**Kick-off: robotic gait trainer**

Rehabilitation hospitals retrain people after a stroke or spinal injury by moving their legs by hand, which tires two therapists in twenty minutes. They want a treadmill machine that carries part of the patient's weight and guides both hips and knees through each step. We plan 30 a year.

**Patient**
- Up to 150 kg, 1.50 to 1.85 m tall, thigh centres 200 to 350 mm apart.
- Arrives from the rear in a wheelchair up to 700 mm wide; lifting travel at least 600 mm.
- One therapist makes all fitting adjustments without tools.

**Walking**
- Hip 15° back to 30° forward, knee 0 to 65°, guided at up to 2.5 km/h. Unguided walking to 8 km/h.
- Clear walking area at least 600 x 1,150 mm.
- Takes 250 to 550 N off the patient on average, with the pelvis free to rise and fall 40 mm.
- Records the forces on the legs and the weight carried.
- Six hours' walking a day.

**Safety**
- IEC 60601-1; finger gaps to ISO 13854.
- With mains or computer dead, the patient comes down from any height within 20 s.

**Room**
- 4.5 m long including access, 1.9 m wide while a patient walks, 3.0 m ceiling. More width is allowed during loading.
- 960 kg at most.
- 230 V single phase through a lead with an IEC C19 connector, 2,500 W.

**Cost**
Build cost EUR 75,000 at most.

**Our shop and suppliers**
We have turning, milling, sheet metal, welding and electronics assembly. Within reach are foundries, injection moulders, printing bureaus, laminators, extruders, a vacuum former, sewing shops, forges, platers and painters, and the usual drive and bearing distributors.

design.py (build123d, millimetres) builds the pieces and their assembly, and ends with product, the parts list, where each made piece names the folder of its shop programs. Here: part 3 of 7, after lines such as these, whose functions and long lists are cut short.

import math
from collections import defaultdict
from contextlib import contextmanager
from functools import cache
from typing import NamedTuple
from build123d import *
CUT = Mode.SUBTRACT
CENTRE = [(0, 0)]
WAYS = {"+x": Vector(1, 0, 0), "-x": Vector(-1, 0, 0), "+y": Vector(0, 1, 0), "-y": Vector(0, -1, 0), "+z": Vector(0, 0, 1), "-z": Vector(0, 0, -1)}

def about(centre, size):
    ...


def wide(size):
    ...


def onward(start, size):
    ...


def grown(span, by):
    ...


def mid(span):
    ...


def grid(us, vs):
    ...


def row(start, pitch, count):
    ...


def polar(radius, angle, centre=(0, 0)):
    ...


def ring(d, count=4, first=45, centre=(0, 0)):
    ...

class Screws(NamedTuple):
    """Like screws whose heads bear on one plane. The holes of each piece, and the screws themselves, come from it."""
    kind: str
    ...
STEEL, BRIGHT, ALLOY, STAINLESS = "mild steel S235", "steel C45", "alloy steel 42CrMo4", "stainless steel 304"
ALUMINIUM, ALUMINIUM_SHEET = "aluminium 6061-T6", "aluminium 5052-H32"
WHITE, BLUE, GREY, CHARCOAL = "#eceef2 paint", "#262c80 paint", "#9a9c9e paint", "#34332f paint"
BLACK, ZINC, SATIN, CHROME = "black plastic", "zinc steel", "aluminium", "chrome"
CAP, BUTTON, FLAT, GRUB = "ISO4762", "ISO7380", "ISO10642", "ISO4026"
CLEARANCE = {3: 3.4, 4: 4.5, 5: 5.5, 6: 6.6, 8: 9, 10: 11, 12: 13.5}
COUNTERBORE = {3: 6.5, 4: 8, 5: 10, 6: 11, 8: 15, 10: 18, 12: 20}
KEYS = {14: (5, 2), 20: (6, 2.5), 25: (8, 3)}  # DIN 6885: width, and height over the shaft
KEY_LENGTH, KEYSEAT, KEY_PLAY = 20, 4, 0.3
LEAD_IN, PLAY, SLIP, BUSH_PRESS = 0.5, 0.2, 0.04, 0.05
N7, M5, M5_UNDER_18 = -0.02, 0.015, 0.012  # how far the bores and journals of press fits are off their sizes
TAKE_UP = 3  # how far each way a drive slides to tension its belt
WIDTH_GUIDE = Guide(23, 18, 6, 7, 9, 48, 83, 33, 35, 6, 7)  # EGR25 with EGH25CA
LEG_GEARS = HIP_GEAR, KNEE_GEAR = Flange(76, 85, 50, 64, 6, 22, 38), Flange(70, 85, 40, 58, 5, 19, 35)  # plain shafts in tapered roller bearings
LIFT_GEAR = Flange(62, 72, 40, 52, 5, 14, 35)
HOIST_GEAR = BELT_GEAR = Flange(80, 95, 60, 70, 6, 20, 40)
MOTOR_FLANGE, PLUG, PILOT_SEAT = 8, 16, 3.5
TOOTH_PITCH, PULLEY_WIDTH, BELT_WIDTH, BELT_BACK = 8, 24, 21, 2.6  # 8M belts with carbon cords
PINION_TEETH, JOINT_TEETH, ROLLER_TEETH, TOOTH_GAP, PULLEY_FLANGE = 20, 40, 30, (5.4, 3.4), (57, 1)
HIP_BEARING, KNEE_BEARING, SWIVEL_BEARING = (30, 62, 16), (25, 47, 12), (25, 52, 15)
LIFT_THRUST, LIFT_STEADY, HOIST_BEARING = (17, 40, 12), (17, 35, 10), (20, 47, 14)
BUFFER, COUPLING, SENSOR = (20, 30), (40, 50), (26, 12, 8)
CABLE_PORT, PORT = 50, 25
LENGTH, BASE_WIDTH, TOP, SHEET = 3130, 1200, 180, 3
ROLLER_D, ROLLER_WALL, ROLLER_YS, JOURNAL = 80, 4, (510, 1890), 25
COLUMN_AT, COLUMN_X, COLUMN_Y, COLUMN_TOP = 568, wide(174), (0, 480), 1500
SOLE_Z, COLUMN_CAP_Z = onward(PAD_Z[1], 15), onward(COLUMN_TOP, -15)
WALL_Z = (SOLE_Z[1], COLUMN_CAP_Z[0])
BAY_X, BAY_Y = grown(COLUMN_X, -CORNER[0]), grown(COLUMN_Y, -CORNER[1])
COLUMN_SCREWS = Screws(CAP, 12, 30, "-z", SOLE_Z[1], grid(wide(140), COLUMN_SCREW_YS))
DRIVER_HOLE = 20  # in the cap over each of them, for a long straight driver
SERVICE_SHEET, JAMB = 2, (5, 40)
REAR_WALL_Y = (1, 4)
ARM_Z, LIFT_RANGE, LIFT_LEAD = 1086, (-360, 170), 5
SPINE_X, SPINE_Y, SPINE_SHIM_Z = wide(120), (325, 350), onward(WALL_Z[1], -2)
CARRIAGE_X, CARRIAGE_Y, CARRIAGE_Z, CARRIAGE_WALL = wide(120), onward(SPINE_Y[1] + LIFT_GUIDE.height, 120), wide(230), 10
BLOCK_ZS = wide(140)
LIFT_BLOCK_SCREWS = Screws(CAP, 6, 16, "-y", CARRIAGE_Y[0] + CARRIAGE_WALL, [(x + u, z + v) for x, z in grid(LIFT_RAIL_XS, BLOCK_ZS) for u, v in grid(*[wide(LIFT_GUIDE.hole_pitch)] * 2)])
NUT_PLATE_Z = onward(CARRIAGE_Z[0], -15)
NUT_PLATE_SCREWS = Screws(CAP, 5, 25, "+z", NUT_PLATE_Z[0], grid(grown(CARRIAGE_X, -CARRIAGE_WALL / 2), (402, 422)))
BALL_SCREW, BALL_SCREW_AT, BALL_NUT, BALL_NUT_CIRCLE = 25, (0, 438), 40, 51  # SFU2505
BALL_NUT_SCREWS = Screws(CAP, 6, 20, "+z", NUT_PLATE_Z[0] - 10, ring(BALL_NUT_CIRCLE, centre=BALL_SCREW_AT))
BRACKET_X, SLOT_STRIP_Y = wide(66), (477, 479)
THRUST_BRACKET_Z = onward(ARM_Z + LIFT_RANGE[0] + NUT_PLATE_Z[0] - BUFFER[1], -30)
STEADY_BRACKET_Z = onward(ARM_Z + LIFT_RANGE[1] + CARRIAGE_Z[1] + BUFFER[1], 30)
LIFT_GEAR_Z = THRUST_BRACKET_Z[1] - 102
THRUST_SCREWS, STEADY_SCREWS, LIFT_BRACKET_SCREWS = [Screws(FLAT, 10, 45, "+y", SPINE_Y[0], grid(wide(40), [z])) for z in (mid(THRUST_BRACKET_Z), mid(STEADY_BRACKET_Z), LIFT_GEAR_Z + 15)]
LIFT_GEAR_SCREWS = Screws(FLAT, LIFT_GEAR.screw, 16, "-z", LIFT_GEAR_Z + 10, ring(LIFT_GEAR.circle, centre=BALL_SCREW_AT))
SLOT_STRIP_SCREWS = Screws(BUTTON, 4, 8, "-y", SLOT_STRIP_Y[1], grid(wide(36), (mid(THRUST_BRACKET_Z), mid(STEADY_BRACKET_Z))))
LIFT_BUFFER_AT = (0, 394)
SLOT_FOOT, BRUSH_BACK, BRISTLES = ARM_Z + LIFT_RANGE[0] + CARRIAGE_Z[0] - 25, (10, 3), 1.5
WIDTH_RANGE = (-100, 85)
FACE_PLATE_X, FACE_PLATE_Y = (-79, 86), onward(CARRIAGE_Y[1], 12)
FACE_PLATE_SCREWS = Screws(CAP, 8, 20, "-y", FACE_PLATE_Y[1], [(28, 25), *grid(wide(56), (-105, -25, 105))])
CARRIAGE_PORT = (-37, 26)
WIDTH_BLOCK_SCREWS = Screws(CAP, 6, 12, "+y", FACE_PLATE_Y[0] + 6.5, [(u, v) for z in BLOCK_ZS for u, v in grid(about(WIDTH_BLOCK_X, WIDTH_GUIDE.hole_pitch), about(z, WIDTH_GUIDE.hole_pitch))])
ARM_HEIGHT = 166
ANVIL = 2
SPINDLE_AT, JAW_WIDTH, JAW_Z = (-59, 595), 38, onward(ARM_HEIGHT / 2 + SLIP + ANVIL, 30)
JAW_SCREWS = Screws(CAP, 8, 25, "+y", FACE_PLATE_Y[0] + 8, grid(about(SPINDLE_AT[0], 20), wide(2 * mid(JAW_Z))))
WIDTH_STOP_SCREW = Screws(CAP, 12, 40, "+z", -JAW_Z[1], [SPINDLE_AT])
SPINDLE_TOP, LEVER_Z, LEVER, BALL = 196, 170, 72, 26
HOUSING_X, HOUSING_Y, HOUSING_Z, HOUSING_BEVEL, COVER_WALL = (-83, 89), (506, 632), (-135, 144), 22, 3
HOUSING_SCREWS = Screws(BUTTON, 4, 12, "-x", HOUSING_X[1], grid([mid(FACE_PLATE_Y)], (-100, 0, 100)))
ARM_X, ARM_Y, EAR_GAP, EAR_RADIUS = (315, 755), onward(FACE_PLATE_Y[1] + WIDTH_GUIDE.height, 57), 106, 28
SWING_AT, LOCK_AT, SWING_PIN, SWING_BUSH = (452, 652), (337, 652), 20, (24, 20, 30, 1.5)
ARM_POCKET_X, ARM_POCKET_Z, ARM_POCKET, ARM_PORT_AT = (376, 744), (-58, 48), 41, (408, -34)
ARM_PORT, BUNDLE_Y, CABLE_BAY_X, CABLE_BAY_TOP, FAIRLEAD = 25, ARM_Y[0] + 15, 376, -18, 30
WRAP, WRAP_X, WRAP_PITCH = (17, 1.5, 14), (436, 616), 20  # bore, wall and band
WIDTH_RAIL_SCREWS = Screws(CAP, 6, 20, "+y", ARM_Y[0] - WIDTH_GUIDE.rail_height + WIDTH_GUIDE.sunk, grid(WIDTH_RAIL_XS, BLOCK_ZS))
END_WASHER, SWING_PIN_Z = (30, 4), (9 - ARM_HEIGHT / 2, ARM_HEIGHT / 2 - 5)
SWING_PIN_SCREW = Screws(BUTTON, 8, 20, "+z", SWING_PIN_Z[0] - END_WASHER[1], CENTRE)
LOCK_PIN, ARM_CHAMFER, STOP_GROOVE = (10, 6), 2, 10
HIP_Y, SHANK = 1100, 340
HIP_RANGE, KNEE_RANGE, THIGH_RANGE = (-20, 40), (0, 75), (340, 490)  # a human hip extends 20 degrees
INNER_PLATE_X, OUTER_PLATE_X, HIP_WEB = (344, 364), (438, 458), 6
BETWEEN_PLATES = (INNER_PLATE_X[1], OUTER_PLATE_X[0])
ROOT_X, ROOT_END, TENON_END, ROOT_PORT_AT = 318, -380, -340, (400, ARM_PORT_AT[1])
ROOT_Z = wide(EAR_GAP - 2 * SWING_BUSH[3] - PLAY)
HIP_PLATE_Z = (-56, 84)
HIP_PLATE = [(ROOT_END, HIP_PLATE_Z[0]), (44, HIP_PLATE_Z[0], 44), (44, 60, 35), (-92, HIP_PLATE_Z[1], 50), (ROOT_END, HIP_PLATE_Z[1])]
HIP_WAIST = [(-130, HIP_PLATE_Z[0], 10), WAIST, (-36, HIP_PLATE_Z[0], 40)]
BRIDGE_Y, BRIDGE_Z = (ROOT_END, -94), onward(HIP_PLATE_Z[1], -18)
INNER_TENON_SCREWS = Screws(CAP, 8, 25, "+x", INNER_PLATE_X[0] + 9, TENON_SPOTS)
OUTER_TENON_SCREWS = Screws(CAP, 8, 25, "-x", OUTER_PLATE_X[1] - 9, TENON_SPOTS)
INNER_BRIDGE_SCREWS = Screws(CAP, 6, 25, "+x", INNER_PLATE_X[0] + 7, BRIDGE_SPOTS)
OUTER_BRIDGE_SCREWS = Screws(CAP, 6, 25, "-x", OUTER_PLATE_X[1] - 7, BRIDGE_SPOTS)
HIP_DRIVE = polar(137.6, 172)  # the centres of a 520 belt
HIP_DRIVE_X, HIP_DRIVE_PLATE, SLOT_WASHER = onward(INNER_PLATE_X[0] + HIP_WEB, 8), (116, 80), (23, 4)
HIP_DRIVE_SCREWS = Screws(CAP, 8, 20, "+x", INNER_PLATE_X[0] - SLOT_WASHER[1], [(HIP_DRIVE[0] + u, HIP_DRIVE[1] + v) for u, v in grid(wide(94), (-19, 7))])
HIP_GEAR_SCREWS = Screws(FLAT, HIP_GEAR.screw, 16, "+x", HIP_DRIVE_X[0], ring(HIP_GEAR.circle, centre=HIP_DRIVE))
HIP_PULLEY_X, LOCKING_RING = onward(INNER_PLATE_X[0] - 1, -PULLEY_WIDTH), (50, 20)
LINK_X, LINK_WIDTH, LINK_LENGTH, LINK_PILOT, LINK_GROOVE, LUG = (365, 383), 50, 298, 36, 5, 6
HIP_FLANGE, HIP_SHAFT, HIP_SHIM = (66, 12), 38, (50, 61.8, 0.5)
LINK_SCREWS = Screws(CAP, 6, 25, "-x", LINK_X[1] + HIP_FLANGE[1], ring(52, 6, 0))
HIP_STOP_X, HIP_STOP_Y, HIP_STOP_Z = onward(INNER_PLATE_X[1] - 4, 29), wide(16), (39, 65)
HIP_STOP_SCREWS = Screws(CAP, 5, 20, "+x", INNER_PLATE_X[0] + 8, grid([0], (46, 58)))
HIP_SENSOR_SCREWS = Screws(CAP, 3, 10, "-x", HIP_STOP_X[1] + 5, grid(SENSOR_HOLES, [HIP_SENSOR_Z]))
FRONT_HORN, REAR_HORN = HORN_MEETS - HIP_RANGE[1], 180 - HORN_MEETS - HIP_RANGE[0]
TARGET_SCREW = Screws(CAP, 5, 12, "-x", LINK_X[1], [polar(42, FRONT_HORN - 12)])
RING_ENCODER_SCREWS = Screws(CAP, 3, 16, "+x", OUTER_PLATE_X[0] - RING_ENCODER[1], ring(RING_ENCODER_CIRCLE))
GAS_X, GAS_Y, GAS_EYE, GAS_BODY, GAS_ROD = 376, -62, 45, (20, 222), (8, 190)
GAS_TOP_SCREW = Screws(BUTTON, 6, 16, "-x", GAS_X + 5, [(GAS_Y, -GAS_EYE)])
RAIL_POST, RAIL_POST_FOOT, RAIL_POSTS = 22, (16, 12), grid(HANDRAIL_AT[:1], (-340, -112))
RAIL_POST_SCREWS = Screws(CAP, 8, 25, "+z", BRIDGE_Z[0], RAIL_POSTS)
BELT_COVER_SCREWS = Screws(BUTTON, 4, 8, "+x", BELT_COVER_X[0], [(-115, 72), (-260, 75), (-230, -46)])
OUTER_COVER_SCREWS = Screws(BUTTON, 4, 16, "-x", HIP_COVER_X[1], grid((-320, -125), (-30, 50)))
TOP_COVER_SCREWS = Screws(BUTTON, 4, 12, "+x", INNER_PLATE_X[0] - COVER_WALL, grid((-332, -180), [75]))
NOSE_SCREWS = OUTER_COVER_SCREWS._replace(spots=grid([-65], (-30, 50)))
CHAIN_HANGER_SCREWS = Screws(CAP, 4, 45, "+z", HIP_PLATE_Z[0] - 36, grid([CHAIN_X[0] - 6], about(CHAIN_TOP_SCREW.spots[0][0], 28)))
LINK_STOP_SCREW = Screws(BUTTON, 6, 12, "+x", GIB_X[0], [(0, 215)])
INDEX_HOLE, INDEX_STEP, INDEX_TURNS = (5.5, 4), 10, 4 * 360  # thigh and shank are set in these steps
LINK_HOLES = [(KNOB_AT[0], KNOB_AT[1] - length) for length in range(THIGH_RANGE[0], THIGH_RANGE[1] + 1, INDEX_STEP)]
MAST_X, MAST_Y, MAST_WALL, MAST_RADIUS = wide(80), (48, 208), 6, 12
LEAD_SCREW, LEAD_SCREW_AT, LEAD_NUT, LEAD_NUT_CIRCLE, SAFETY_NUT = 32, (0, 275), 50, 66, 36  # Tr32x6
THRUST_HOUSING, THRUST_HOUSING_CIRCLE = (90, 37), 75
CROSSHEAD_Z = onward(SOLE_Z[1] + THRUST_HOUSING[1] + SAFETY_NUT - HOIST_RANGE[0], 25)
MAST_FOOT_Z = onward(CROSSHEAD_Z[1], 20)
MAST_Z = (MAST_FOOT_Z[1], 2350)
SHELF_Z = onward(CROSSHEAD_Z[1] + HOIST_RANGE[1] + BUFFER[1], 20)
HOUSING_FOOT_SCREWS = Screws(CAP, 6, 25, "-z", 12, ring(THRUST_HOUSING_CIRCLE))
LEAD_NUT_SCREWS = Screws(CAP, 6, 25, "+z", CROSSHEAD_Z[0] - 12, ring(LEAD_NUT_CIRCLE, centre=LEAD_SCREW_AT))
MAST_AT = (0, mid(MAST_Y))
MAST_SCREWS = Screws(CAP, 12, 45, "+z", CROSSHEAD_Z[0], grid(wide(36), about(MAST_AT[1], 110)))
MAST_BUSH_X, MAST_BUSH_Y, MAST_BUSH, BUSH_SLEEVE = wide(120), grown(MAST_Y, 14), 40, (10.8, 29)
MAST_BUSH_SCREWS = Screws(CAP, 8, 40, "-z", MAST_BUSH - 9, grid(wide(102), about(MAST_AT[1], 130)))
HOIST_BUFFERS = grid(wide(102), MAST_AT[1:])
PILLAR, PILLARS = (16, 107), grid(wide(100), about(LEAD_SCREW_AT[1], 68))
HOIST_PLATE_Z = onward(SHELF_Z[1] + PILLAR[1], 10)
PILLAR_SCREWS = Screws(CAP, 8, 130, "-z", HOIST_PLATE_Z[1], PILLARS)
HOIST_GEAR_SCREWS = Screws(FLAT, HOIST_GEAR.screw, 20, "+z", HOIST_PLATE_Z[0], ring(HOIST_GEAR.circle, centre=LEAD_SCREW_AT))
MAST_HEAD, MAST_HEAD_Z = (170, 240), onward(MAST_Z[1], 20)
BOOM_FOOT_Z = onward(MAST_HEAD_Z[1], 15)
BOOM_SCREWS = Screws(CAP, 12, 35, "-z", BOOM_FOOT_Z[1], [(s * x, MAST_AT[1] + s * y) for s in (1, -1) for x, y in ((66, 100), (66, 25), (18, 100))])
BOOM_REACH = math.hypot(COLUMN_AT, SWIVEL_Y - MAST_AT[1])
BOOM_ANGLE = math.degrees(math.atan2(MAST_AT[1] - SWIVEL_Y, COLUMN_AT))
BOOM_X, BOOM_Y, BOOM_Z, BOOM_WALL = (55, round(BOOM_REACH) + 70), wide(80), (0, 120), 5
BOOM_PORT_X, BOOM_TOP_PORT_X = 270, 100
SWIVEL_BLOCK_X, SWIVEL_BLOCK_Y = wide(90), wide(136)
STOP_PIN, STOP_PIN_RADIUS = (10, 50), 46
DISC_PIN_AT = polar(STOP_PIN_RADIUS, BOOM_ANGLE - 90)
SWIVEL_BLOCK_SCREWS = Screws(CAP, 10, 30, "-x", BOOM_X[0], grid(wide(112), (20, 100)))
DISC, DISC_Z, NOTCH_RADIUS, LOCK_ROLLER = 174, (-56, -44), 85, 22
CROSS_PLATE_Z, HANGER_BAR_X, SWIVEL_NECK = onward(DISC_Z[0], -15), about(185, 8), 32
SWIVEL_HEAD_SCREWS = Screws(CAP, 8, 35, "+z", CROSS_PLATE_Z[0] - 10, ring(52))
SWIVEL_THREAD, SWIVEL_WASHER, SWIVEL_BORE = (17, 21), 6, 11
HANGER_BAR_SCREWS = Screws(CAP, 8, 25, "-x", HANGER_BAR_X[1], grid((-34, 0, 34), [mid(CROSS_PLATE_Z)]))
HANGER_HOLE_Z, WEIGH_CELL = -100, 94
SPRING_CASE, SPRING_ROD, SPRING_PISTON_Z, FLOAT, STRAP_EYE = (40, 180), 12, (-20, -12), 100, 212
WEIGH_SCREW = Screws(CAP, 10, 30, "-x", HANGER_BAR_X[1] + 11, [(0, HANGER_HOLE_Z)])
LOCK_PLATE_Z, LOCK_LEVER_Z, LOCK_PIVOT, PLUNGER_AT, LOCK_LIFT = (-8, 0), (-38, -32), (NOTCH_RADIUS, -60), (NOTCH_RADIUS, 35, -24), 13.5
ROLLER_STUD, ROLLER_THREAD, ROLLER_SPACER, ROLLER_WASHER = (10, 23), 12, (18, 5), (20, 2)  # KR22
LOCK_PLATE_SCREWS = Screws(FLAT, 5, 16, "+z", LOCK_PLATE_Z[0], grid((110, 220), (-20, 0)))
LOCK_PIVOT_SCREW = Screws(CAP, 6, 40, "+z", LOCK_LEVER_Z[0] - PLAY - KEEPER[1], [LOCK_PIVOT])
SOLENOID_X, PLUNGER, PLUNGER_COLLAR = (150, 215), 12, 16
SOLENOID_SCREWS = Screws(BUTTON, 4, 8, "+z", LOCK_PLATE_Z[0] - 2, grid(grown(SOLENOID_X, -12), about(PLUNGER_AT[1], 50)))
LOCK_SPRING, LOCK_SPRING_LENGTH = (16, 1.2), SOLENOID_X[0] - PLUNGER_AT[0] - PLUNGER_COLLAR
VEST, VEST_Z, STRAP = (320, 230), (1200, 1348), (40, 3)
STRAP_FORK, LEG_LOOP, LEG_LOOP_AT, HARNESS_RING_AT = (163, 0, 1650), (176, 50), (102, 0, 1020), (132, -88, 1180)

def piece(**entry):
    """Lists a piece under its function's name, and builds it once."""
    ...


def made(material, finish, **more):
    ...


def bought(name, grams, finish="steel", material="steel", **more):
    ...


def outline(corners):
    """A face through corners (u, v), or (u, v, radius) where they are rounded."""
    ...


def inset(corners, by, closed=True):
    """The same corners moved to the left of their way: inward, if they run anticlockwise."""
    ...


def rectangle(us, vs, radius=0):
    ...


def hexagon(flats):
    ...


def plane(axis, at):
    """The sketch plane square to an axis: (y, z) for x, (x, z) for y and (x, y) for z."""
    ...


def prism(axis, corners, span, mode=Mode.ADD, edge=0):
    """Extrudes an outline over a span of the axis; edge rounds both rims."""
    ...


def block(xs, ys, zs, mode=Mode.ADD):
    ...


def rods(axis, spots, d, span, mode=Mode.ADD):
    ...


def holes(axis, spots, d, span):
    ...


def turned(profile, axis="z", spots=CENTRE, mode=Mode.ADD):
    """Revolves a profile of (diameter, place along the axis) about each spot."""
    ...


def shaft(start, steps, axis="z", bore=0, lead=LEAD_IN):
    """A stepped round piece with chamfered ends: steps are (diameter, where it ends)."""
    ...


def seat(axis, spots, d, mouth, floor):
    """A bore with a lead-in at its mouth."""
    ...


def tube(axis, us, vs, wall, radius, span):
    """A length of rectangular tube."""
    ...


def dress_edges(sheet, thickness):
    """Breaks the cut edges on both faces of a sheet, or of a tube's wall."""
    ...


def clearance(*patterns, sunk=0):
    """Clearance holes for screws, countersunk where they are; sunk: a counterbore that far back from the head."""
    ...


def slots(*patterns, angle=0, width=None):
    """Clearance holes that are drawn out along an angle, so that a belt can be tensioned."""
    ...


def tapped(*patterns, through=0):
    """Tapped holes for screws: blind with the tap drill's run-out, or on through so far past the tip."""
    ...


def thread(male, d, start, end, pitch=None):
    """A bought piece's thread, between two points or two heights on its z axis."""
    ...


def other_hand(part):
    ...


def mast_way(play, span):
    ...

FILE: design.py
@bought("spiral cable wrap, polyethylene, for bundles of 15 to 25", 8, "#f0f0ec plastic", "HDPE", flexible=True)
def make_spiral_wrap():
    bore, wall, band = WRAP
    with BuildPart() as p:
        with BuildLine():
            Helix(WRAP_PITCH, WRAP_X[1] - WRAP_X[0] - band, bore / 2)
        with BuildSketch(Plane.XZ):
            add(outline(rectangle(onward(bore / 2, wall), (0, band))))
        sweep(is_frenet=True)
    return p.part


def screw_bracket(span, bearing, way, screws):
    """Holds a bearing of the ball screw, a buffer and the slot strip; way is the one that the bearing goes in."""
    mouth, sign = (span[1], -1) if way == "-z" else (span[0], 1)
    with BuildPart() as p:
        block(BRACKET_X, (SPINE_Y[1], SLOT_STRIP_Y[0]), span)
        holes("z", [BALL_SCREW_AT], bearing[1] - 6, span)
        seat("z", [BALL_SCREW_AT], bearing[1] + N7, mouth, mouth + sign * bearing[2])
        tapped(screws, SLOT_STRIP_SCREWS, Screws(CAP, 6, 12, way, mouth, [LIFT_BUFFER_AT]))
    return p.part


@made(ALUMINIUM, SATIN)
def make_thrust_bracket():
    return screw_bracket(THRUST_BRACKET_Z, LIFT_THRUST, "-z", THRUST_SCREWS)


@made(ALUMINIUM, SATIN)
def make_steady_bracket():
    return screw_bracket(STEADY_BRACKET_Z, LIFT_STEADY, "+z", STEADY_SCREWS)


@made(ALUMINIUM, SATIN)
def make_lift_motor_bracket():
    with BuildPart() as p:
        block(BRACKET_X, (SPINE_Y[1], BALL_SCREW_AT[1] + BRACKET_X[1]), (LIFT_GEAR_Z, LIFT_GEAR_SCREWS.heads))
        block(BRACKET_X, onward(SPINE_Y[1], 36), onward(LIFT_GEAR_Z, 30))
        seat("z", [BALL_SCREW_AT], LIFT_GEAR.pilot, LIFT_GEAR_Z, LIFT_GEAR_SCREWS.heads)
        clearance(LIFT_GEAR_SCREWS)
        tapped(LIFT_BRACKET_SCREWS)
    return p.part


@made(STEEL, WHITE)
def make_slot_strip():
    """Below the carriage's way it closes the whole front, over coupling and motor."""
    (low, high), skirt = grown(WALL_Z, -1), BAY_X[1] - 1
    side = [(skirt, low, 2), (skirt, SLOT_FOOT, 2), (BRACKET_X[1], SLOT_FOOT, 2), (BRACKET_X[1], high, 2)]
    with BuildPart() as p:
        prism("y", side + [(-x, z, r) for x, z, r in side[::-1]], SLOT_STRIP_Y)
        clearance(SLOT_STRIP_SCREWS)
    return p.part


BRUSH = "self-adhesive brush strip, 28 mm nylon bristles"


@bought(BRUSH, 50, "light grey plastic", "PA6", flexible=True)
def make_right_brush():
    """Closes a slot beside the strip. Its bristles part where the carriage stands."""
    span, face = (SLOT_FOOT, WALL_Z[1] - 1), SLOT_STRIP_Y[1]
    with BuildPart() as p:
        block((BRACKET_X[1], BAY_X[1] - 1), onward(face, BRISTLES), span)
        block(BAY_X, onward(face, BRISTLES), [ARM_Z + z for z in grown(CARRIAGE_Z, 1)], CUT)
        block(onward(BRACKET_X[1], -BRUSH_BACK[0]), onward(face, BRUSH_BACK[1]), span)
    return p.part


@bought(BRUSH, 50, "light grey plastic", "PA6", flexible=True)
def make_left_brush():
    return other_hand(make_right_brush())


LIFT_SCREW = "ball screw 25x5 with flange nut and machined ends"
LIFT_COUPLING_Z = LIFT_GEAR_Z + LIFT_GEAR.shaft_length + 1
LOCK_NUT_Z = THRUST_BRACKET_Z[1] - LIFT_THRUST[2]


@bought(LIFT_SCREW, 3200, threads=[thread(True, 17, LOCK_NUT_Z, LOCK_NUT_Z - 14, 1)])
def make_ball_screw():
    with BuildPart() as p:
        shaft(LIFT_COUPLING_Z + 1, [(LIFT_GEAR.shaft, LOCK_NUT_Z - 14), (LIFT_THRUST[0], LOCK_NUT_Z), (LIFT_THRUST[0] + M5_UNDER_18, THRUST_BRACKET_Z[1]),
                                    (BALL_SCREW, STEADY_BRACKET_Z[0] - 3), (21, STEADY_BRACKET_Z[0]), (LIFT_STEADY[0] + M5_UNDER_18, STEADY_BRACKET_Z[0] + 12)])
    return p.part


@bought(LIFT_SCREW, 380)
def make_ball_nut():
    with BuildPart() as p:
        shaft(-10, [(62, 0), (BALL_NUT - SLIP, 41)], bore=BALL_SCREW + PLAY)
        block(wide(48), wide(64), (-10, 41), Mode.INTERSECT)
        holes("z", ring(BALL_NUT_CIRCLE), CLEARANCE[6], (-10, 0))
    return p.part


@bought("precision lock nut M17x1", 30, "blackened steel", threads=[thread(False, 17, 0, -12, 1)])
def make_lock_nut():
    with BuildPart() as p:
        shaft(-12, [(28, -1), (24, 0)], bore=17)
        with Locations((0, 0, -7)), PolarLocations(14, 4):
            Box(4, 4, 12, mode=CUT)
    return p.part


@made("aluminium 6063-T6", SATIN)
def make_right_carriage():
    front = onward(CARRIAGE_Y[1], -CARRIAGE_WALL)
    with BuildPart() as p:
        tube("z", CARRIAGE_X, CARRIAGE_Y, CARRIAGE_WALL, 0, CARRIAGE_Z)
        clearance(LIFT_BLOCK_SCREWS)
        holes("y", LIFT_BLOCK_SCREWS.spots, 9, front)  # for the key
        holes("y", [CARRIAGE_PORT], PORT, front)
        tapped(NUT_PLATE_SCREWS, FACE_PLATE_SCREWS)
    return p.part


@made("aluminium 6063-T6", SATIN)
def make_left_carriage():
    return other_hand(make_right_carriage())


@made(STEEL, ZINC)
def make_nut_plate():
    (left, right), back, front = CARRIAGE_X, CARRIAGE_Y[0], SLOT_STRIP_Y[0] - 4
    with BuildPart() as p:
        prism("z", [(left, back, 2), (right, back, 2), (right, 434, 2), (31, 434, 6), (31, front, 6), (-31, front, 6), (-31, 434, 6), (left, 434, 2)], NUT_PLATE_Z)
        holes("z", [BALL_SCREW_AT], BALL_NUT + 0.5, NUT_PLATE_Z)
        clearance(NUT_PLATE_SCREWS)
        tapped(BALL_NUT_SCREWS, through=5)
    return p.part


# ---------------------------------------------------------------- Width slide and swing

@made(STEEL, ZINC)
def make_right_face_plate():
    with BuildPart() as p:
        prism("y", rectangle(FACE_PLATE_X, CARRIAGE_Z, 3), FACE_PLATE_Y)
        holes("y", [CARRIAGE_PORT], PORT + 10, FACE_PLATE_Y)
        clearance(FACE_PLATE_SCREWS)
        clearance(WIDTH_BLOCK_SCREWS, JAW_SCREWS, sunk=8)
        tapped(HOUSING_SCREWS)
    return p.part


@made(STEEL, ZINC)
def make_left_face_plate():
    return other_hand(make_right_face_plate())


@made(ALUMINIUM, SATIN)
def make_clamp_jaw():
    """Over the beam it holds the clamp spindle, under it the anvil and the stop screw."""
    with BuildPart() as p:
        block(about(SPINDLE_AT[0], JAW_WIDTH), (FACE_PLATE_Y[1], ARM_Y[1]), JAW_Z)
        holes("z", [SPINDLE_AT], WIDTH_STOP_SCREW.d, JAW_Z)
        tapped(JAW_SCREWS)
    return p.part


@made("brass C260", "brass")
def make_anvil():
    """The spindle squeezes the beam against it, so that the clamp's force and the leg's weight pass the guide blocks by."""
    span = onward(-JAW_Z[0], ANVIL)
    with BuildPart() as p:
        prism("z", rectangle(about(SPINDLE_AT[0], JAW_WIDTH), ARM_Y, 2), span)
        holes("z", [SPINDLE_AT], CLEARANCE[WIDTH_STOP_SCREW.d], span)
    return p.part


@made("stainless steel 303", "stainless steel", threads=[thread(True, 12, ARM_HEIGHT / 2, JAW_Z[1] + 4), thread(False, 8, (-8, 0, LEVER_Z), (8, 0, LEVER_Z))])
def make_clamp_spindle():
    with BuildPart() as p:
        shaft(ARM_HEIGHT / 2, [(12, JAW_Z[1] + 10), (16, SPINDLE_TOP)], lead=1)
        holes("x", [(0, LEVER_Z)], 8, wide(16))
    return p.part


BALL_LEVER = "gear lever handle 10x63, M8, with ball knob"


@bought(BALL_LEVER, 40, "stainless steel", threads=[thread(True, 8, -6, 8)])
def make_clamp_lever():
    with BuildPart() as p:
        shaft(-6, [(8, 8), (10, LEVER)])
    return p.part


@bought(BALL_LEVER, 12, BLACK, "PA6")
def make_ball_knob():
    with BuildPart() as p:
        Sphere(BALL / 2)
        holes("z", CENTRE, 9.92, (-BALL, 0))
    return p.part


@made("PA12", BLUE)
def make_right_carriage_cover():
    (inner, outer), (low, high) = HOUSING_X, HOUSING_Z
    front = [(inner, low, 8), (outer, low, 8), (outer, high, 8), (inner + HOUSING_BEVEL, high, 10), (inner, high - HOUSING_BEVEL, 10)]
    way = wide(ARM_HEIGHT + 4)
    with BuildPart() as p:
        prism("y", front, (HOUSING_Y[0] - 20, HOUSING_Y[1]), edge=7)
        prism("y", inset(front, COVER_WALL), (HOUSING_Y[0] - 15, HOUSING_Y[1] - COVER_WALL), CUT, edge=4)
        block(grown(HOUSING_X, 1), onward(HOUSING_Y[0], -30), grown(HOUSING_Z, 1), CUT)
        block(grown(HOUSING_X, 1), grown(ARM_Y, 3), way, CUT)
        block((inner - 1, 22), (ARM_Y[1], HOUSING_Y[1]), way, CUT)  # the clevis comes in here
        for z in BLOCK_ZS:
            block(grown(HOUSING_X, 1), onward(ARM_Y[0], -WIDTH_GUIDE.rail_height - 2), about(z, WIDTH_GUIDE.rail_width + 4), CUT)
        prism("z", rectangle(about(SPINDLE_AT[0], 24), about(SPINDLE_AT[1], 40), 4), (JAW_Z[1], high), CUT)
        holes("z", [SPINDLE_AT], COUNTERBORE[WIDTH_STOP_SCREW.d], (low, -JAW_Z[1]))
        clearance(HOUSING_SCREWS)
    return p.part


@made("PA12", BLUE)
def make_left_carriage_cover():
    return other_hand(make_right_carriage_cover())


@made(ALUMINIUM, "#b4b3ae aluminium")
def make_right_width_beam():
    height, ear_x, ear_y = wide(ARM_HEIGHT), SWING_AT[0] + EAR_RADIUS, SWING_AT[1] + EAR_RADIUS
    stop = [COLUMN_AT + SPINDLE_AT[0] - travel for travel in WIDTH_RANGE[::-1]]
    with BuildPart() as p:
        prism("z", [(ARM_X[0], ARM_Y[0], 16), (ARM_X[1], ARM_Y[0], 3), (ARM_X[1], ARM_Y[1], 3), (ear_x, ARM_Y[1], 11), (ear_x, ear_y, EAR_RADIUS), (ARM_X[0], ear_y, 16)], height)
        chamfer(p.edges().group_by(Axis.Z)[0] + p.edges().group_by(Axis.Z)[-1], ARM_CHAMFER)
        block(ARM_X, (ARM_Y[1], ear_y), wide(EAR_GAP), CUT)
        prism("y", rectangle(ARM_POCKET_X, ARM_POCKET_Z, 9), onward(ARM_Y[0], ARM_POCKET), CUT)
        floor, back, mouth = ARM_Y[0] + ARM_POCKET, ARM_Y[1], ARM_PORT + 2 * ARM_CHAMFER
        turned([(0, floor), (mouth, floor), (ARM_PORT, floor + ARM_CHAMFER), (ARM_PORT, back - ARM_CHAMFER), (mouth, back), (0, back)], "y", [ARM_PORT_AT], CUT)  # the wrapped bundle slides in it
        prism("z", rectangle(grown(stop, WIDTH_STOP_SCREW.d / 2), about(SPINDLE_AT[1], 13), 6.5), onward(height[0], STOP_GROOVE), CUT)
        for face, mouth in zip(height, SWING_PIN_Z):
            holes("z", [SWING_AT], END_WASHER[0] + 1, sorted((face, mouth)))
            seat("z", [SWING_AT], SWING_PIN, mouth, 0)
        holes("z", [LOCK_AT], 12, (0, height[1]))
        tapped(WIDTH_RAIL_SCREWS)
    return p.part


@made(ALUMINIUM, "#b4b3ae aluminium")
def make_left_width_beam():
    return other_hand(make_right_width_beam())


@made("stainless steel 303", "stainless steel")
def make_swing_pin():
    with BuildPart() as p:
        shaft(SWING_PIN_Z[0], [(SWING_PIN - SLIP, SWING_PIN_Z[1]), (END_WASHER[0], ARM_HEIGHT / 2)])
        tapped(SWING_PIN_SCREW)
    return p.part


def flanged_bush(size, bore):
    outside, length, flange, rim = size
    with BuildPart() as p:
        shaft(-length, [(outside + BUSH_PRESS, 0), (flange, rim)], bore=bore, lead=0.3)
    return p.part


@bought("flanged bronze bush 20x24x20", 28, "bronze", "sintered bronze")
def make_swing_bush():
    return flanged_bush(SWING_BUSH, SWING_PIN)


def lobed_knob(size, height):
    """Three wings on a round hub, standing on z = 0."""
    wings = [(*polar(r, a + turn), fillet) for a in (0, 120, 240) for r, turn, fillet in ((size / 2, -12, size / 16), (size / 2, 12, size / 16), (size / 4.5, 60, size / 4))]
    turned([(0, 0), (size * 0.46, 0), (size * 0.5, height * 0.7), (0, height * 0.7)])
    prism("z", wings, (height * 0.55, height))


@bought("three-lobed knob 63, M12 stud with dog point", 85, BLACK, threads=[thread(True, 12, 0, -28)])
def make_swing_knob():
    with BuildPart() as p:
        lobed_knob(66, 30)
        shaft(ROOT_Z[1] - LOCK_PIN[1] - ARM_HEIGHT / 2, [(LOCK_PIN[0] - 0.1, -28), (12, 1)])
    return p.part

# ---------------------------------------------------------------- Hoist

@made(STEEL, WHITE)
def make_bearing_shelf():
    """The lower of the mast's two bearing plates; the lead screw enters its slot from the front."""
    inner, outer, front = COLUMN_X[0] + SERVICE_SHEET + JAMB[0], COLUMN_X[1] - 5, SPINE_Y[0] - 3
    with BuildPart() as p:
        prism("z", [(BAY_X[0], REAR_WALL_Y[1]), (BAY_X[1], REAR_WALL_Y[1]), (BAY_X[1], BAY_Y[0]), (outer, BAY_Y[0]), (outer, front, 3), (BAY_X[0] - 2, front, 3),
                    (BAY_X[0] - 2, 220, 6), (inner, 220, 3), (inner, BAY_Y[0]), (BAY_X[0], BAY_Y[0])], SHELF_Z)
        mast_way(2, SHELF_Z)
        prism("z", rectangle(wide(LEAD_SCREW + 4), onward(LEAD_SCREW_AT[1] - LEAD_SCREW / 2 - 2, 100), LEAD_SCREW / 2 + 2), SHELF_Z, CUT)
        for x, y in COLUMN_SCREWS.spots:
            prism("z", rectangle(about(x + math.copysign(DRIVER_HOLE / 2, x), 2 * DRIVER_HOLE), about(y, DRIVER_HOLE), DRIVER_HOLE / 2), SHELF_Z, CUT)
        holes("z", MAST_BUSH_SCREWS.spots + PILLARS, 8, SHELF_Z)
        holes("z", HOIST_BUFFERS + ring(THRUST_HOUSING_CIRCLE, centre=LEAD_SCREW_AT), 6, SHELF_Z)
    return p.part


@made("acetal (POM)", "white plastic")
def make_mast_bush():
    # Its way is milled 0.3 clear of the measured tube, not of the nominal size
    with BuildPart() as p:
        prism("z", rectangle(MAST_BUSH_X, MAST_BUSH_Y, 10), (0, MAST_BUSH))
        mast_way(0.3, (0, MAST_BUSH))
        holes("z", MAST_BUSH_SCREWS.spots, BUSH_SLEEVE[0] + PLAY, (0, MAST_BUSH))
        holes("z", MAST_BUSH_SCREWS.spots, COUNTERBORE[MAST_BUSH_SCREWS.d], (BUSH_SLEEVE[1], MAST_BUSH))
    return p.part


@bought("headed steel sleeve (compression limiter) for M8, 31 long", 11, ZINC)
def make_bush_sleeve():
    with BuildPart() as p:
        shaft(0, [BUSH_SLEEVE, (14.5, MAST_BUSH_SCREWS.heads)], bore=8.4, lead=0.3)
    return p.part


@made(STAINLESS, "#c9cacd aluminium")
def make_mast():
    with BuildPart() as p:
        tube("z", MAST_X, MAST_Y, MAST_WALL, MAST_RADIUS, MAST_Z)
    return p.part


@made(STAINLESS, "stainless steel")
def make_mast_foot():
    with BuildPart() as p:
        prism("z", inset(rectangle(MAST_X, MAST_Y, MAST_RADIUS), 3), MAST_FOOT_Z)
        holes("z", [MAST_AT], PORT, MAST_FOOT_Z)
        tapped(MAST_SCREWS)
    return p.part


def mast_flange(span):
    prism("z", rectangle(wide(MAST_HEAD[0]), about(MAST_AT[1], MAST_HEAD[1]), 20), span)
    holes("z", [MAST_AT], PORT, span)


@made(STAINLESS, "stainless steel")
def make_mast_head():
    with BuildPart() as p:
        mast_flange(MAST_HEAD_Z)
        tapped(BOOM_SCREWS)
    return p.part


@made(STEEL, ZINC)
def make_crosshead():
    with BuildPart() as p:
        prism("z", rectangle(MAST_BUSH_X, (MAST_Y[0] + 5, SPINE_Y[0] - SENSOR[2] - 2), 12), CROSSHEAD_Z)
        holes("z", [MAST_AT], PORT, CROSSHEAD_Z)
        holes("z", [LEAD_SCREW_AT], LEAD_NUT + 0.5, CROSSHEAD_Z)
        clearance(MAST_SCREWS)
        tapped(LEAD_NUT_SCREWS)
    return p.part


@made(BRIGHT, "blackened steel")
def make_thrust_housing():
    flange, height = THRUST_HOUSING
    with BuildPart() as p:
        shaft(0, [(flange, HOUSING_FOOT_SCREWS.heads), (60, height)], bore=40)
        seat("z", CENTRE, HOIST_BEARING[1] + N7, height, height - HOIST_BEARING[2] - 1)
        clearance(HOUSING_FOOT_SCREWS)
    return p.part


HOIST_SCREW = "lead screw Tr32x6 with machined ends, bronze flange nut and safety nut"
HOIST_BEARING_ZS = [z + THRUST_HOUSING[1] - HOIST_BEARING[2] - 1 for z in (SOLE_Z[1], SHELF_Z[1])]
HOIST_COUPLING_Z = HOIST_PLATE_Z[1] - HOIST_GEAR.shaft_length - 1


@bought(HOIST_SCREW, 4600)
def make_lead_screw():
    with BuildPart() as p:
        journal, (lower, upper) = HOIST_BEARING[0] + M5, (z + HOIST_BEARING[2] for z in HOIST_BEARING_ZS)
        shaft(HOIST_BEARING_ZS[0] - 1, [(journal, lower), (26, lower + 3), (LEAD_SCREW, SHELF_Z[1]), (journal, upper), (HOIST_GEAR.shaft, HOIST_COUPLING_Z - 1)])
    return p.part


@bought(HOIST_SCREW, 950, "bronze", "phosphor bronze")
def make_lead_nut():
    with BuildPart() as p:
        shaft(-SAFETY_NUT, [(54, -16), (42, -12), (80, 0), (LEAD_NUT - SLIP, 36)], bore=LEAD_SCREW + PLAY)
        holes("z", ring(LEAD_NUT_CIRCLE), CLEARANCE[6], (-12, 0))
    return p.part


@made(STEEL, ZINC)
def make_pillar():
    with BuildPart() as p:
        turned(rectangle((10, PILLAR[0]), (0, PILLAR[1])))
    return p.part


@made(STEEL, ZINC)
def make_hoist_motor_plate():
    with BuildPart() as p:
        prism("z", rectangle(MAST_BUSH_X, about(LEAD_SCREW_AT[1], 92), 10), HOIST_PLATE_Z)
        holes("z", [LEAD_SCREW_AT], HOIST_GEAR.shaft + 12, HOIST_PLATE_Z)
        seat("z", [LEAD_SCREW_AT], HOIST_GEAR.pilot, *onward(HOIST_PLATE_Z[1], -PILOT_SEAT)[::-1])
        clearance(PILLAR_SCREWS, HOIST_GEAR_SCREWS)
    return p.part


# ---------------------------------------------------------------- Boom, swivel and hanger

@made(STEEL, WHITE)
def make_boom_foot():
    with BuildPart() as p:
        mast_flange(BOOM_FOOT_Z)
        clearance(BOOM_SCREWS)
    return p.part


@made(STEEL, WHITE)
def make_boom():
    with BuildPart() as p:
        tube("x", BOOM_Y, BOOM_Z, BOOM_WALL, 10, BOOM_X)
        holes("z", grid((BOOM_PORT_X, round(BOOM_REACH)), [0]), PORT, (0, BOOM_WALL))
        holes("z", [(BOOM_TOP_PORT_X, 0)], PORT, onward(BOOM_Z[1], -BOOM_WALL))
        tapped(LOCK_PLATE_SCREWS)
    return p.part


@made(STEEL, WHITE)
def make_boom_cap():
    with BuildPart() as p:
        prism("x", rectangle(BOOM_Y, BOOM_Z, 10), onward(BOOM_X[1], SHEET))
    return p.part


@made(STEEL, WHITE)
def make_boom_flange():
    with BuildPart() as p:
        prism("x", rectangle(grown(SWIVEL_BLOCK_Y, 4), grown(BOOM_Z, 6), 8), (SWIVEL_BLOCK_X[1], BOOM_X[0]))
        clearance(SWIVEL_BLOCK_SCREWS)
    return p.part


@made(ALUMINIUM, SATIN)
def make_swivel_block():
    (nose, back), (right, left) = SWIVEL_BLOCK_X, SWIVEL_BLOCK_Y
    with BuildPart() as p:
        prism("z", [(nose, right, 55), (back, right), (back, left), (nose, left, 55)], BOOM_Z)
        holes("z", CENTRE, 44, BOOM_Z)
        for mouth, floor in zip(BOOM_Z, grown(BOOM_Z, -SWIVEL_BEARING[2])):
            seat("z", CENTRE, SWIVEL_BEARING[1] + N7, mouth, floor)
        seat("z", [(0, STOP_PIN_RADIUS)], STOP_PIN[0] + N7, 0, 22)
        tapped(SWIVEL_BLOCK_SCREWS)
    return p.part


@made(ALLOY, "blackened steel")
def make_swivel_shaft():
    """The leads of the weighing cells run through it."""
    d, length = SWIVEL_THREAD
    with BuildPart() as p:
        shaft(SWIVEL_HEAD_SCREWS.heads, [(70, CROSS_PLATE_Z[0]), (SWIVEL_NECK, 0), (SWIVEL_BEARING[0] + M5, BOOM_Z[1] - 0.5), (d, BOOM_Z[1] + length)], bore=SWIVEL_BORE)
        clearance(SWIVEL_HEAD_SCREWS)
    return p.part


def thick_washer(outside, thickness, bore):
    with BuildPart() as p:
        shaft(0, [(outside, thickness)], bore=bore)
    return p.part


@made(BRIGHT, "blackened steel")
def make_swivel_washer():
    return thick_washer(SWIVEL_NECK, SWIVEL_WASHER, SWIVEL_THREAD[0] + 0.5)


@made(BRIGHT, "blackened steel")
def make_swivel_spacer():
    """Between the bearings' inner rings, so that the nut tightens on solid steel."""
    return thick_washer(SWIVEL_NECK, BOOM_Z[1] - 2 * SWIVEL_BEARING[2], SWIVEL_BEARING[0] + 1)


@made(STEEL, ZINC)
def make_notched_disc():
    """Its notches take the roller past its middle, so that no torque lifts it out."""
    with BuildPart() as p:
        with BuildSketch(plane("z", DISC_Z[0])):
            Circle(DISC / 2)
            with PolarLocations(NOTCH_RADIUS + LOCK_ROLLER / 2, 4, BOOM_ANGLE):
                SlotCenterToCenter(LOCK_ROLLER, LOCK_ROLLER + 0.5, mode=CUT)
        extrude(amount=DISC_Z[1] - DISC_Z[0])
        holes("z", CENTRE, SWIVEL_NECK + 0.5, DISC_Z)
        seat("z", [DISC_PIN_AT], STOP_PIN[0] + N7, *DISC_Z[::-1])
        tapped(SWIVEL_HEAD_SCREWS)
    return p.part


@made(STEEL, WHITE)
def make_cross_plate():
    with BuildPart() as p:
        block((0, HANGER_BAR_X[0]), wide(100), CROSS_PLATE_Z)
        tapped(HANGER_BAR_SCREWS)
        mirror(about=Plane.YZ)
        holes("z", CENTRE, SWIVEL_NECK + 0.5, CROSS_PLATE_Z)
        clearance(SWIVEL_HEAD_SCREWS)
    return p.part


@made(STEEL, WHITE)
def make_hanger_bar():
    low, top = HANGER_HOLE_Z - 16, CROSS_PLATE_Z[1] + 6
    with BuildPart() as p:
        prism("x", [(-160, low, 6), (160, low, 6), (160, low + 34, 6), (55, top, 20), (-55, top, 20), (-160, low + 34, 6)], HANGER_BAR_X)
        holes("x", grid(row(-140, 28, 11), [HANGER_HOLE_Z]), CLEARANCE[WEIGH_SCREW.d], HANGER_BAR_X)
        dress_edges(p, HANGER_BAR_X[1] - HANGER_BAR_X[0])
        clearance(HANGER_BAR_SCREWS)
    return p.part


@bought("S-beam load cell 200 kg with fork and M12 socket", 520, "stainless steel", threads=[thread(False, 10, (-4, 0, 0), (-15, 0, 0)), thread(False, 12, -WEIGH_CELL, 14 - WEIGH_CELL)])
def make_weighing_cell():
    with BuildPart() as p:
        prism("x", rectangle(wide(26), (-34, 13), 8), wide(30))
        block(wide(8), wide(30), (-20, 14), CUT)
        prism("x", rectangle(wide(52), (-WEIGH_CELL, -30), 3), wide(20))
        block(wide(20), (-26, 12), about(-46, 4), CUT)
        block(wide(20), (-12, 26), about(-78, 4), CUT)
        holes("z", CENTRE, 12, onward(-WEIGH_CELL, 14))
        holes("x", CENTRE, 10, (-15, 0))
        holes("x", CENTRE, CLEARANCE[10], (0, 15))
    return p.part


SPRING_HANGER = f"spring hanger with enclosed compression spring, 3.5 N/mm, 40 N preload, stroke {FLOAT}, 5 kN, M12 stud and strap eye"


@bought(SPRING_HANGER, 650, "stainless steel", threads=[thread(True, 12, 0, 13)])
def make_hanger_case():
    outside, length = SPRING_CASE
    with BuildPart() as p:
        shaft(-length, [(outside, -6), (12, 13)])
        prism("z", hexagon(18), (-6, 0))
        holes("z", CENTRE, outside - 6, (SPRING_PISTON_Z[0] - FLOAT, SPRING_PISTON_Z[1]))
        holes("z", CENTRE, SPRING_ROD + PLAY, (-length, SPRING_PISTON_Z[0]))
    return p.part


@bought(SPRING_HANGER, 240, "stainless steel")
def make_hanger_rod():
    neck = -SPRING_CASE[1] - 2
    with BuildPart() as p:
        shaft(neck - 8, [(SPRING_ROD, SPRING_PISTON_Z[0]), (SPRING_CASE[0] - 6 - PLAY, SPRING_PISTON_Z[1])])
        prism("x", rectangle(wide(STRAP[0] + 16), (-STRAP_EYE - 3, neck), 8), wide(6))
        block(wide(6), wide(STRAP[0] + 2), onward(3 - STRAP_EYE, 14), CUT)
    return p.part


@made(STEEL, ZINC)
def make_lock_plate():
    with BuildPart() as p:
        prism("z", [(66, -76, 12), (110, -76, 12), (235, -34, 12), (235, 72, 8), (130, 72, 12), (66, 30, 12)], LOCK_PLATE_Z)
        clearance(LOCK_PLATE_SCREWS)
        tapped(LOCK_PIVOT_SCREW, SOLENOID_SCREWS, through=4)
    return p.part


@made("phosphor bronze", "bronze")
def make_lock_pivot():
    with BuildPart() as p:
        shaft(LOCK_LEVER_Z[0] - PLAY, [(12 - SLIP, LOCK_LEVER_Z[1] + PLAY), (20, LOCK_PLATE_Z[0])], bore=CLEARANCE[6])
    return p.part


@made(STEEL, ZINC)
def make_lock_lever():
    x = LOCK_PIVOT[0]
    with BuildPart() as p:
        prism("z", rectangle(about(x, 26), (LOCK_PIVOT[1] - 13, PLUNGER_AT[1] + 18), 13), LOCK_LEVER_Z)
        prism("z", rectangle(about(x, 6 + PLAY), about(PLUNGER_AT[1] + 1, 14), 3), LOCK_LEVER_Z, CUT)
        seat("z", [LOCK_PIVOT], 12, *LOCK_LEVER_Z[::-1])
        seat("z", [(x, 0)], ROLLER_STUD[0], *LOCK_LEVER_Z)
    return p.part


@bought("cam follower KR22, M10x1 stud", 45, threads=[thread(True, 10, *onward(ROLLER_STUD[1], -ROLLER_THREAD), 1)])
def make_lock_roller():
    with BuildPart() as p:
        shaft(-13, [(LOCK_ROLLER, -0.6), (17, 0), ROLLER_STUD])
    return p.part


@made(BRIGHT, "blackened steel")
def make_roller_spacer():
    return thick_washer(*ROLLER_SPACER, ROLLER_STUD[0] + PLAY)


@piece(bought="ISO7089 M10")
def make_roller_washer():
    with BuildPart() as p:
        turned(rectangle((10.5, ROLLER_WASHER[0]), (0, ROLLER_WASHER[1])))
    return p.part


@bought("hexagon nut ISO 8673 M10x1", 10, ZINC, threads=[thread(False, 10, 0, 8.4, 1)])
def make_roller_nut():
    with BuildPart() as p:
        prism("z", hexagon(16), (0, 8.4))
        holes("z", CENTRE, ROLLER_STUD[0], (0, 8.4))
    return p.part


SOLENOID = "pull solenoid 24 V 20 W, 25 mm stroke"


@bought(SOLENOID, 380, ZINC)
def make_solenoid():
    _, y, z = PLUNGER_AT
    with BuildPart() as p:
        prism("x", rectangle(about(y, 38), about(z, 32), 3), SOLENOID_X)
        block(SOLENOID_X, about(y, 62), onward(LOCK_PLATE_Z[0], -2))
        holes("x", [(y, z)], PLUNGER + PLAY, (SOLENOID_X[0], SOLENOID_X[1] - 8))
        clearance(SOLENOID_SCREWS)
    return p.part


PLUNGER_STROKE = (PLUNGER_AT[1] - LOCK_PIVOT[1]) * math.tan(math.radians(LOCK_LIFT))


@bought(SOLENOID, 95)
def make_plunger():
    with BuildPart() as p:
        shaft(-7, [(PLUNGER, PLUNGER_COLLAR - 3), (LOCK_SPRING[0], PLUNGER_COLLAR), (PLUNGER, SOLENOID_X[1] - 8 - PLUNGER_STROKE - PLUNGER_AT[0])], "x")
        rods("z", CENTRE, 6, (-15, 0))
    return p.part


@made("spring steel", "steel")
def make_lock_spring():
    outside, wire = LOCK_SPRING
    with BuildPart() as p:
        turned(rectangle((outside - 2 * wire, outside), (0, LOCK_SPRING_LENGTH)))
    return p.part


def webbing(points, width, across, thickness=STRAP[1]):
    """Straight runs of strap from point to point, lying flat along the way across."""
    for a, b in zip(map(Vector, points), map(Vector, points[1:])):
        run = (b - a).normalized()
        with Locations(Plane((a + b) / 2, WAYS[across] - run * run.dot(WAYS[across]), run)):
            Box(width, thickness, (b - a).length + thickness)


HARNESS = "patient harness with waist belt, thigh loops and two lifting straps, 150 kg"


@bought(HARNESS, 1700, "#17171a fabric", "fabric")
def make_harness():
    eye = (mid(HANGER_BAR_X), 0, BOOM_FOOT_Z[1] + HANGER_HOLE_Z - WEIGH_CELL - STRAP_EYE)
    belt, back, (ring_x, ring_y, ring_z) = rectangle(wide(VEST[0]), wide(VEST[1]), 95), -VEST[1] / 2, HARNESS_RING_AT
    with BuildPart() as p:
        webbing([(eye[0], 0, eye[2] - 8), STRAP_FORK], STRAP[0], "+y")
        tube("y", about(eye[0], 12), about(eye[2], 12), STRAP[1], 0, wide(STRAP[0]))
        webbing([(eye[0], 0, eye[2] - 9), (eye[0] - 2, 0, eye[2] - 70)], STRAP[0] - 2, "+y", 8)
        webbing([(STRAP_FORK[0] + 2, 0, STRAP_FORK[2] + 50), (STRAP_FORK[0] - 1, 0, STRAP_FORK[2] - 20)], STRAP[0] + 8, "+y", 14)
        for way in (-1, 1):
            webbing([STRAP_FORK, (142, way * 62, VEST_Z[1] + 60), (141, way * 66, VEST_Z[1] - 40)], STRAP[0] - 4, "+y", 8)
            webbing([(143, way * 58, VEST_Z[1] + 80), (142, way * 62, VEST_Z[1] + 55)], STRAP[0] + 4, "+y", 18)  # adjuster
        webbing([(152, -62, VEST_Z[1] + 80), (176, -64, VEST_Z[1] + 50), (180, -64, VEST_Z[1] - 80)], 30, "+y")
        with Locations(Pos(LEG_LOOP_AT) * Rot(0, -30, 0)):
            Cylinder(LEG_LOOP[0] / 2, LEG_LOOP[1])
            Cylinder(LEG_LOOP[0] / 2 - 12, LEG_LOOP[1], mode=CUT)
        webbing([(ring_x + 8, ring_y, ring_z - 14), (146, -62, 1060)], 34, "+x", 6)
        webbing([(ring_x + 10, ring_y + 7, ring_z - 42), (144, -72, 1102)], 40, "+x", 16)  # side buckle
        webbing([(128, 82, VEST_Z[0] + 20), (146, 62, 1060)], 34, "+x", 6)
        webbing([(2, back + 4, 1150), (108, -86, 1022)], 25, "+x")
        webbing([(80, -94, 1056), (98, -90, 1034)], 34, "+x", 12)  # seat buckle
        block((-50, 0), wide(300), (800, 1300), CUT)
        mirror(about=Plane.YZ)
        webbing([(0, back + 4, VEST_Z[0] + 10), (0, back + 4, 1142)], 25, "+x", 6)
        with BuildSketch(plane("z", VEST_Z[0])):
            add(outline(belt))
            add(outline(inset(belt, 12)), mode=CUT)
        extrude(amount=VEST_Z[1] - VEST_Z[0])
        with Locations(HARNESS_RING_AT, (-ring_x, ring_y, ring_z)):
            add(make_harness_ring(), mode=CUT)
    return p.part


@bought(HARNESS, 20, CHROME)
def make_harness_ring():
    with BuildPart() as p:
        turned(rectangle((36, 46), wide(5), 2), "y")
    return p.part


# ---------------------------------------------------------------- Hip unit

@made(ALUMINIUM, "#b4b3ae aluminium")
def make_right_root_block():
    """The tongue in the beam's clevis. Its heel stops on the beam when shut, its horn when open.
    Under both, the cables cross in an open bay and bend round a fairlead about the pin."""
    (x, y), heel, (inner, outer) = (SWING_AT[0], SWING_AT[1] - HIP_Y), ARM_Y[1] - HIP_Y, BETWEEN_PLATES
    horn = x + y - heel
    with BuildPart() as p:
        prism("z", [(ROOT_X, heel, 3), (x - 30, heel, 20), (x + 14, heel + 14, 20), (horn, y + 2, 6), (horn, y + 22, 3), (OUTER_PLATE_X[1], y + 22, 11), (OUTER_PLATE_X[1], ROOT_END),
                    (outer, ROOT_END), (outer, TENON_END), (inner, TENON_END), (inner, ROOT_END), (ROOT_X, ROOT_END)], ROOT_Z)
        holes("z", [(x, y)], SWING_PIN + 1, ROOT_Z)
        for mouth, floor in zip(ROOT_Z, grown(ROOT_Z, -SWING_BUSH[1] - 1)):
            seat("z", [(x, y)], SWING_BUSH[0], mouth, floor)
        seat("z", [(LOCK_AT[0], LOCK_AT[1] - HIP_Y)], LOCK_PIN[0], ROOT_Z[1], ROOT_Z[1] - 10)
        bay = [(CABLE_BAY_X, heel - 5), (horn + 5, heel - 5), (horn + 5, y - FAIRLEAD), (x - FAIRLEAD, y - FAIRLEAD, FAIRLEAD), (x - FAIRLEAD, y + 12, 9), (CABLE_BAY_X, y + 12, 9)]
        prism("z", bay, (ROOT_Z[0], CABLE_BAY_TOP), CUT)
        holes("y", [ROOT_PORT_AT], PORT, (y, TENON_END))
        tapped(INNER_TENON_SCREWS, OUTER_TENON_SCREWS)
    return p.part


@made(ALUMINIUM, "#b4b3ae aluminium")
def make_left_root_block():
    return other_hand(make_right_root_block())


@made(ALUMINIUM, SATIN)
def make_right_inner_hip_plate():
    (y, z), (length, height) = HIP_DRIVE, HIP_DRIVE_PLATE
    with BuildPart() as p:
        prism("x", HIP_PLATE[:1] + HIP_WAIST + HIP_PLATE[1:], INNER_PLATE_X)
        prism("x", rectangle((TENON_END + 6, y + length / 2 + TAKE_UP + 1), about(z, height + 1), 7), (HIP_DRIVE_X[0], INNER_PLATE_X[1]), CUT)
        prism("x", rectangle(grown(HIP_STOP_Y, SLIP / 2), (HIP_STOP_Z[0] - 3, HIP_PLATE_Z[1]), 3), (HIP_STOP_X[0], INNER_PLATE_X[1]), CUT)  # the stop block is let in
        holes("x", [HIP_DRIVE], HIP_GEAR.shaft + 2 * TAKE_UP + 2, INNER_PLATE_X)
        holes("x", CENTRE, HIP_BEARING[1] - 8, INNER_PLATE_X)
        seat("x", CENTRE, HIP_BEARING[1] + N7, INNER_PLATE_X[1], INNER_PLATE_X[1] - HIP_BEARING[2])
        slots(HIP_DRIVE_SCREWS)
        clearance(INNER_TENON_SCREWS, INNER_BRIDGE_SCREWS, HIP_STOP_SCREWS, sunk=9)
        tapped(BELT_COVER_SCREWS._replace(heads=INNER_PLATE_X[0]), TOP_COVER_SCREWS)
    return p.part


@made(ALUMINIUM, SATIN)
def make_left_inner_hip_plate():
    return other_hand(make_right_inner_hip_plate())


@made(STEEL, ZINC)
def make_hip_drive_plate():
    with BuildPart() as p:
        prism("x", rectangle(*map(about, HIP_DRIVE, HIP_DRIVE_PLATE), 8), HIP_DRIVE_X)
        holes("x", [HIP_DRIVE], HIP_GEAR.pilot + 0.5, HIP_DRIVE_X)
        clearance(HIP_GEAR_SCREWS)
        tapped(HIP_DRIVE_SCREWS)
    return p.part


@made(ALUMINIUM, SATIN)
def make_right_outer_hip_plate():
    with BuildPart() as p:
        prism("x", HIP_PLATE, OUTER_PLATE_X)
        prism("x", rectangle((-305, -140), (-25, 52), 14), OUTER_PLATE_X, CUT)  # a hand reaches the motor's plug
        prism("x", rectangle((-324, -280), about(HIP_DRIVE[1], 30), 10), OUTER_PLATE_X, CUT)
        holes("x", CENTRE, HIP_BEARING[1] - 8, OUTER_PLATE_X)
        seat("x", CENTRE, HIP_BEARING[1] + N7, OUTER_PLATE_X[0], OUTER_PLATE_X[0] + HIP_BEARING[2] + HIP_SHIM[2])
        clearance(OUTER_TENON_SCREWS, OUTER_BRIDGE_SCREWS, sunk=9)
        tapped(RING_ENCODER_SCREWS, OUTER_COVER_SCREWS, NOSE_SCREWS, CHAIN_HANGER_SCREWS)
    return p.part


@made(ALUMINIUM, SATIN)
def make_left_outer_hip_plate():
    return other_hand(make_right_outer_hip_plate())


@made(ALUMINIUM, SATIN)
def make_right_bridge():
    with BuildPart() as p:
        block(BETWEEN_PLATES, BRIDGE_Y, BRIDGE_Z)
        seat("z", RAIL_POSTS, RAIL_POST_FOOT[0], BRIDGE_Z[1], BRIDGE_Z[1] - RAIL_POST_FOOT[1])
        clearance(RAIL_POST_SCREWS)
        tapped(INNER_BRIDGE_SCREWS, OUTER_BRIDGE_SCREWS)
    return p.part


@made(ALUMINIUM, SATIN)
def make_left_bridge():
    return other_hand(make_right_bridge())


@made(ALLOY, "blackened steel")
def make_hip_shaft():
    with BuildPart() as p:
        shaft(HIP_PULLEY_X[0], [(JOURNAL, HIP_PULLEY_X[1]), (HIP_BEARING[0] + M5, INNER_PLATE_X[1]), (LINK_PILOT - SLIP, LINK_X[1]), (HIP_FLANGE[0], LINK_SCREWS.heads),
                                (HIP_SHAFT - SLIP, OUTER_PLATE_X[0]), (HIP_BEARING[0] + M5, OUTER_PLATE_X[0] + HIP_BEARING[2])], "x")
        clearance(LINK_SCREWS)
    return p.part


@made("aluminium 7075-T6", "#5c5b58 aluminium")
def make_right_thigh_link():
    """Its horns meet the stop block 2 degrees past the hip's range; its groove ends the thigh's setting, and its holes keep it."""
    half, stop = LINK_WIDTH / 2, LINK_STOP_SCREW
    horns = [(*polar(radius, angle), corner) for radius, angle, corner in ((52, 10, 10), (52, FRONT_HORN, 3), (35, FRONT_HORN, 5), (37, 65, 25), (37, 95, 25),
                                                                           (35, REAR_HORN, 5), (52, REAR_HORN, 3), (53, 147, 30), (52, 170, 10))]
    lug = [(-48, -14, 20), (GAS_Y - 10, 10 - GAS_EYE, 12), (GAS_Y - 10, -GAS_EYE - 11, 10), (-half, -GAS_EYE - 11, 12)]
    with BuildPart() as p:
        prism("x", [(-half, -LINK_LENGTH, 8), (half, -LINK_LENGTH, 8), (half, -45, 30), *horns, *lug], LINK_X)
        prism("x", rectangle((GAS_Y - 30, GAS_Y + 14), (-GAS_EYE - 30, -16), 10), (LINK_X[0] + LUG, LINK_X[1]), CUT)
        prism("x", rectangle(wide(stop.d + 0.5), grown([stop.spots[0][1] - length for length in THIGH_RANGE[::-1]], stop.d / 2), 3.25), onward(LINK_X[0], LINK_GROOVE), CUT)
        seat("x", CENTRE, LINK_PILOT, *LINK_X[::-1])
        holes("x", LINK_HOLES, INDEX_HOLE[0], onward(LINK_X[1], -INDEX_HOLE[1]))
        tapped(LINK_SCREWS, TARGET_SCREW, GAS_TOP_SCREW, through=6)
    return p.part


@made("aluminium 7075-T6", "#5c5b58 aluminium")
def make_left_thigh_link():
    return other_hand(make_right_thigh_link())


@made(BRIGHT, "blackened steel")
def make_hip_stop():
    with BuildPart() as p:
        block(HIP_STOP_X, HIP_STOP_Y, HIP_STOP_Z)
        tapped(HIP_STOP_SCREWS, HIP_SENSOR_SCREWS)
    return p.part


def tip_radius(teeth):
    return teeth * TOOTH_PITCH / (2 * math.pi) - 0.69


def toothed(teeth, span):
    """A pulley for an 8M belt, about the x axis."""
    rods("x", CENTRE, 2 * tip_radius(teeth), span)
    with BuildSketch(plane("x", span[0])) as grooves:
        with PolarLocations(tip_radius(teeth), teeth, 90 + 180 / teeth):
            SlotOverall(2 * TOOTH_GAP[1], TOOTH_GAP[0])
    extrude(grooves.sketch, span[1] - span[0], mode=CUT)


def keyway(bore, span):
    width, height = KEYS[bore]
    block(span, wide(width), (0, bore / 2 + height + KEY_PLAY), CUT)
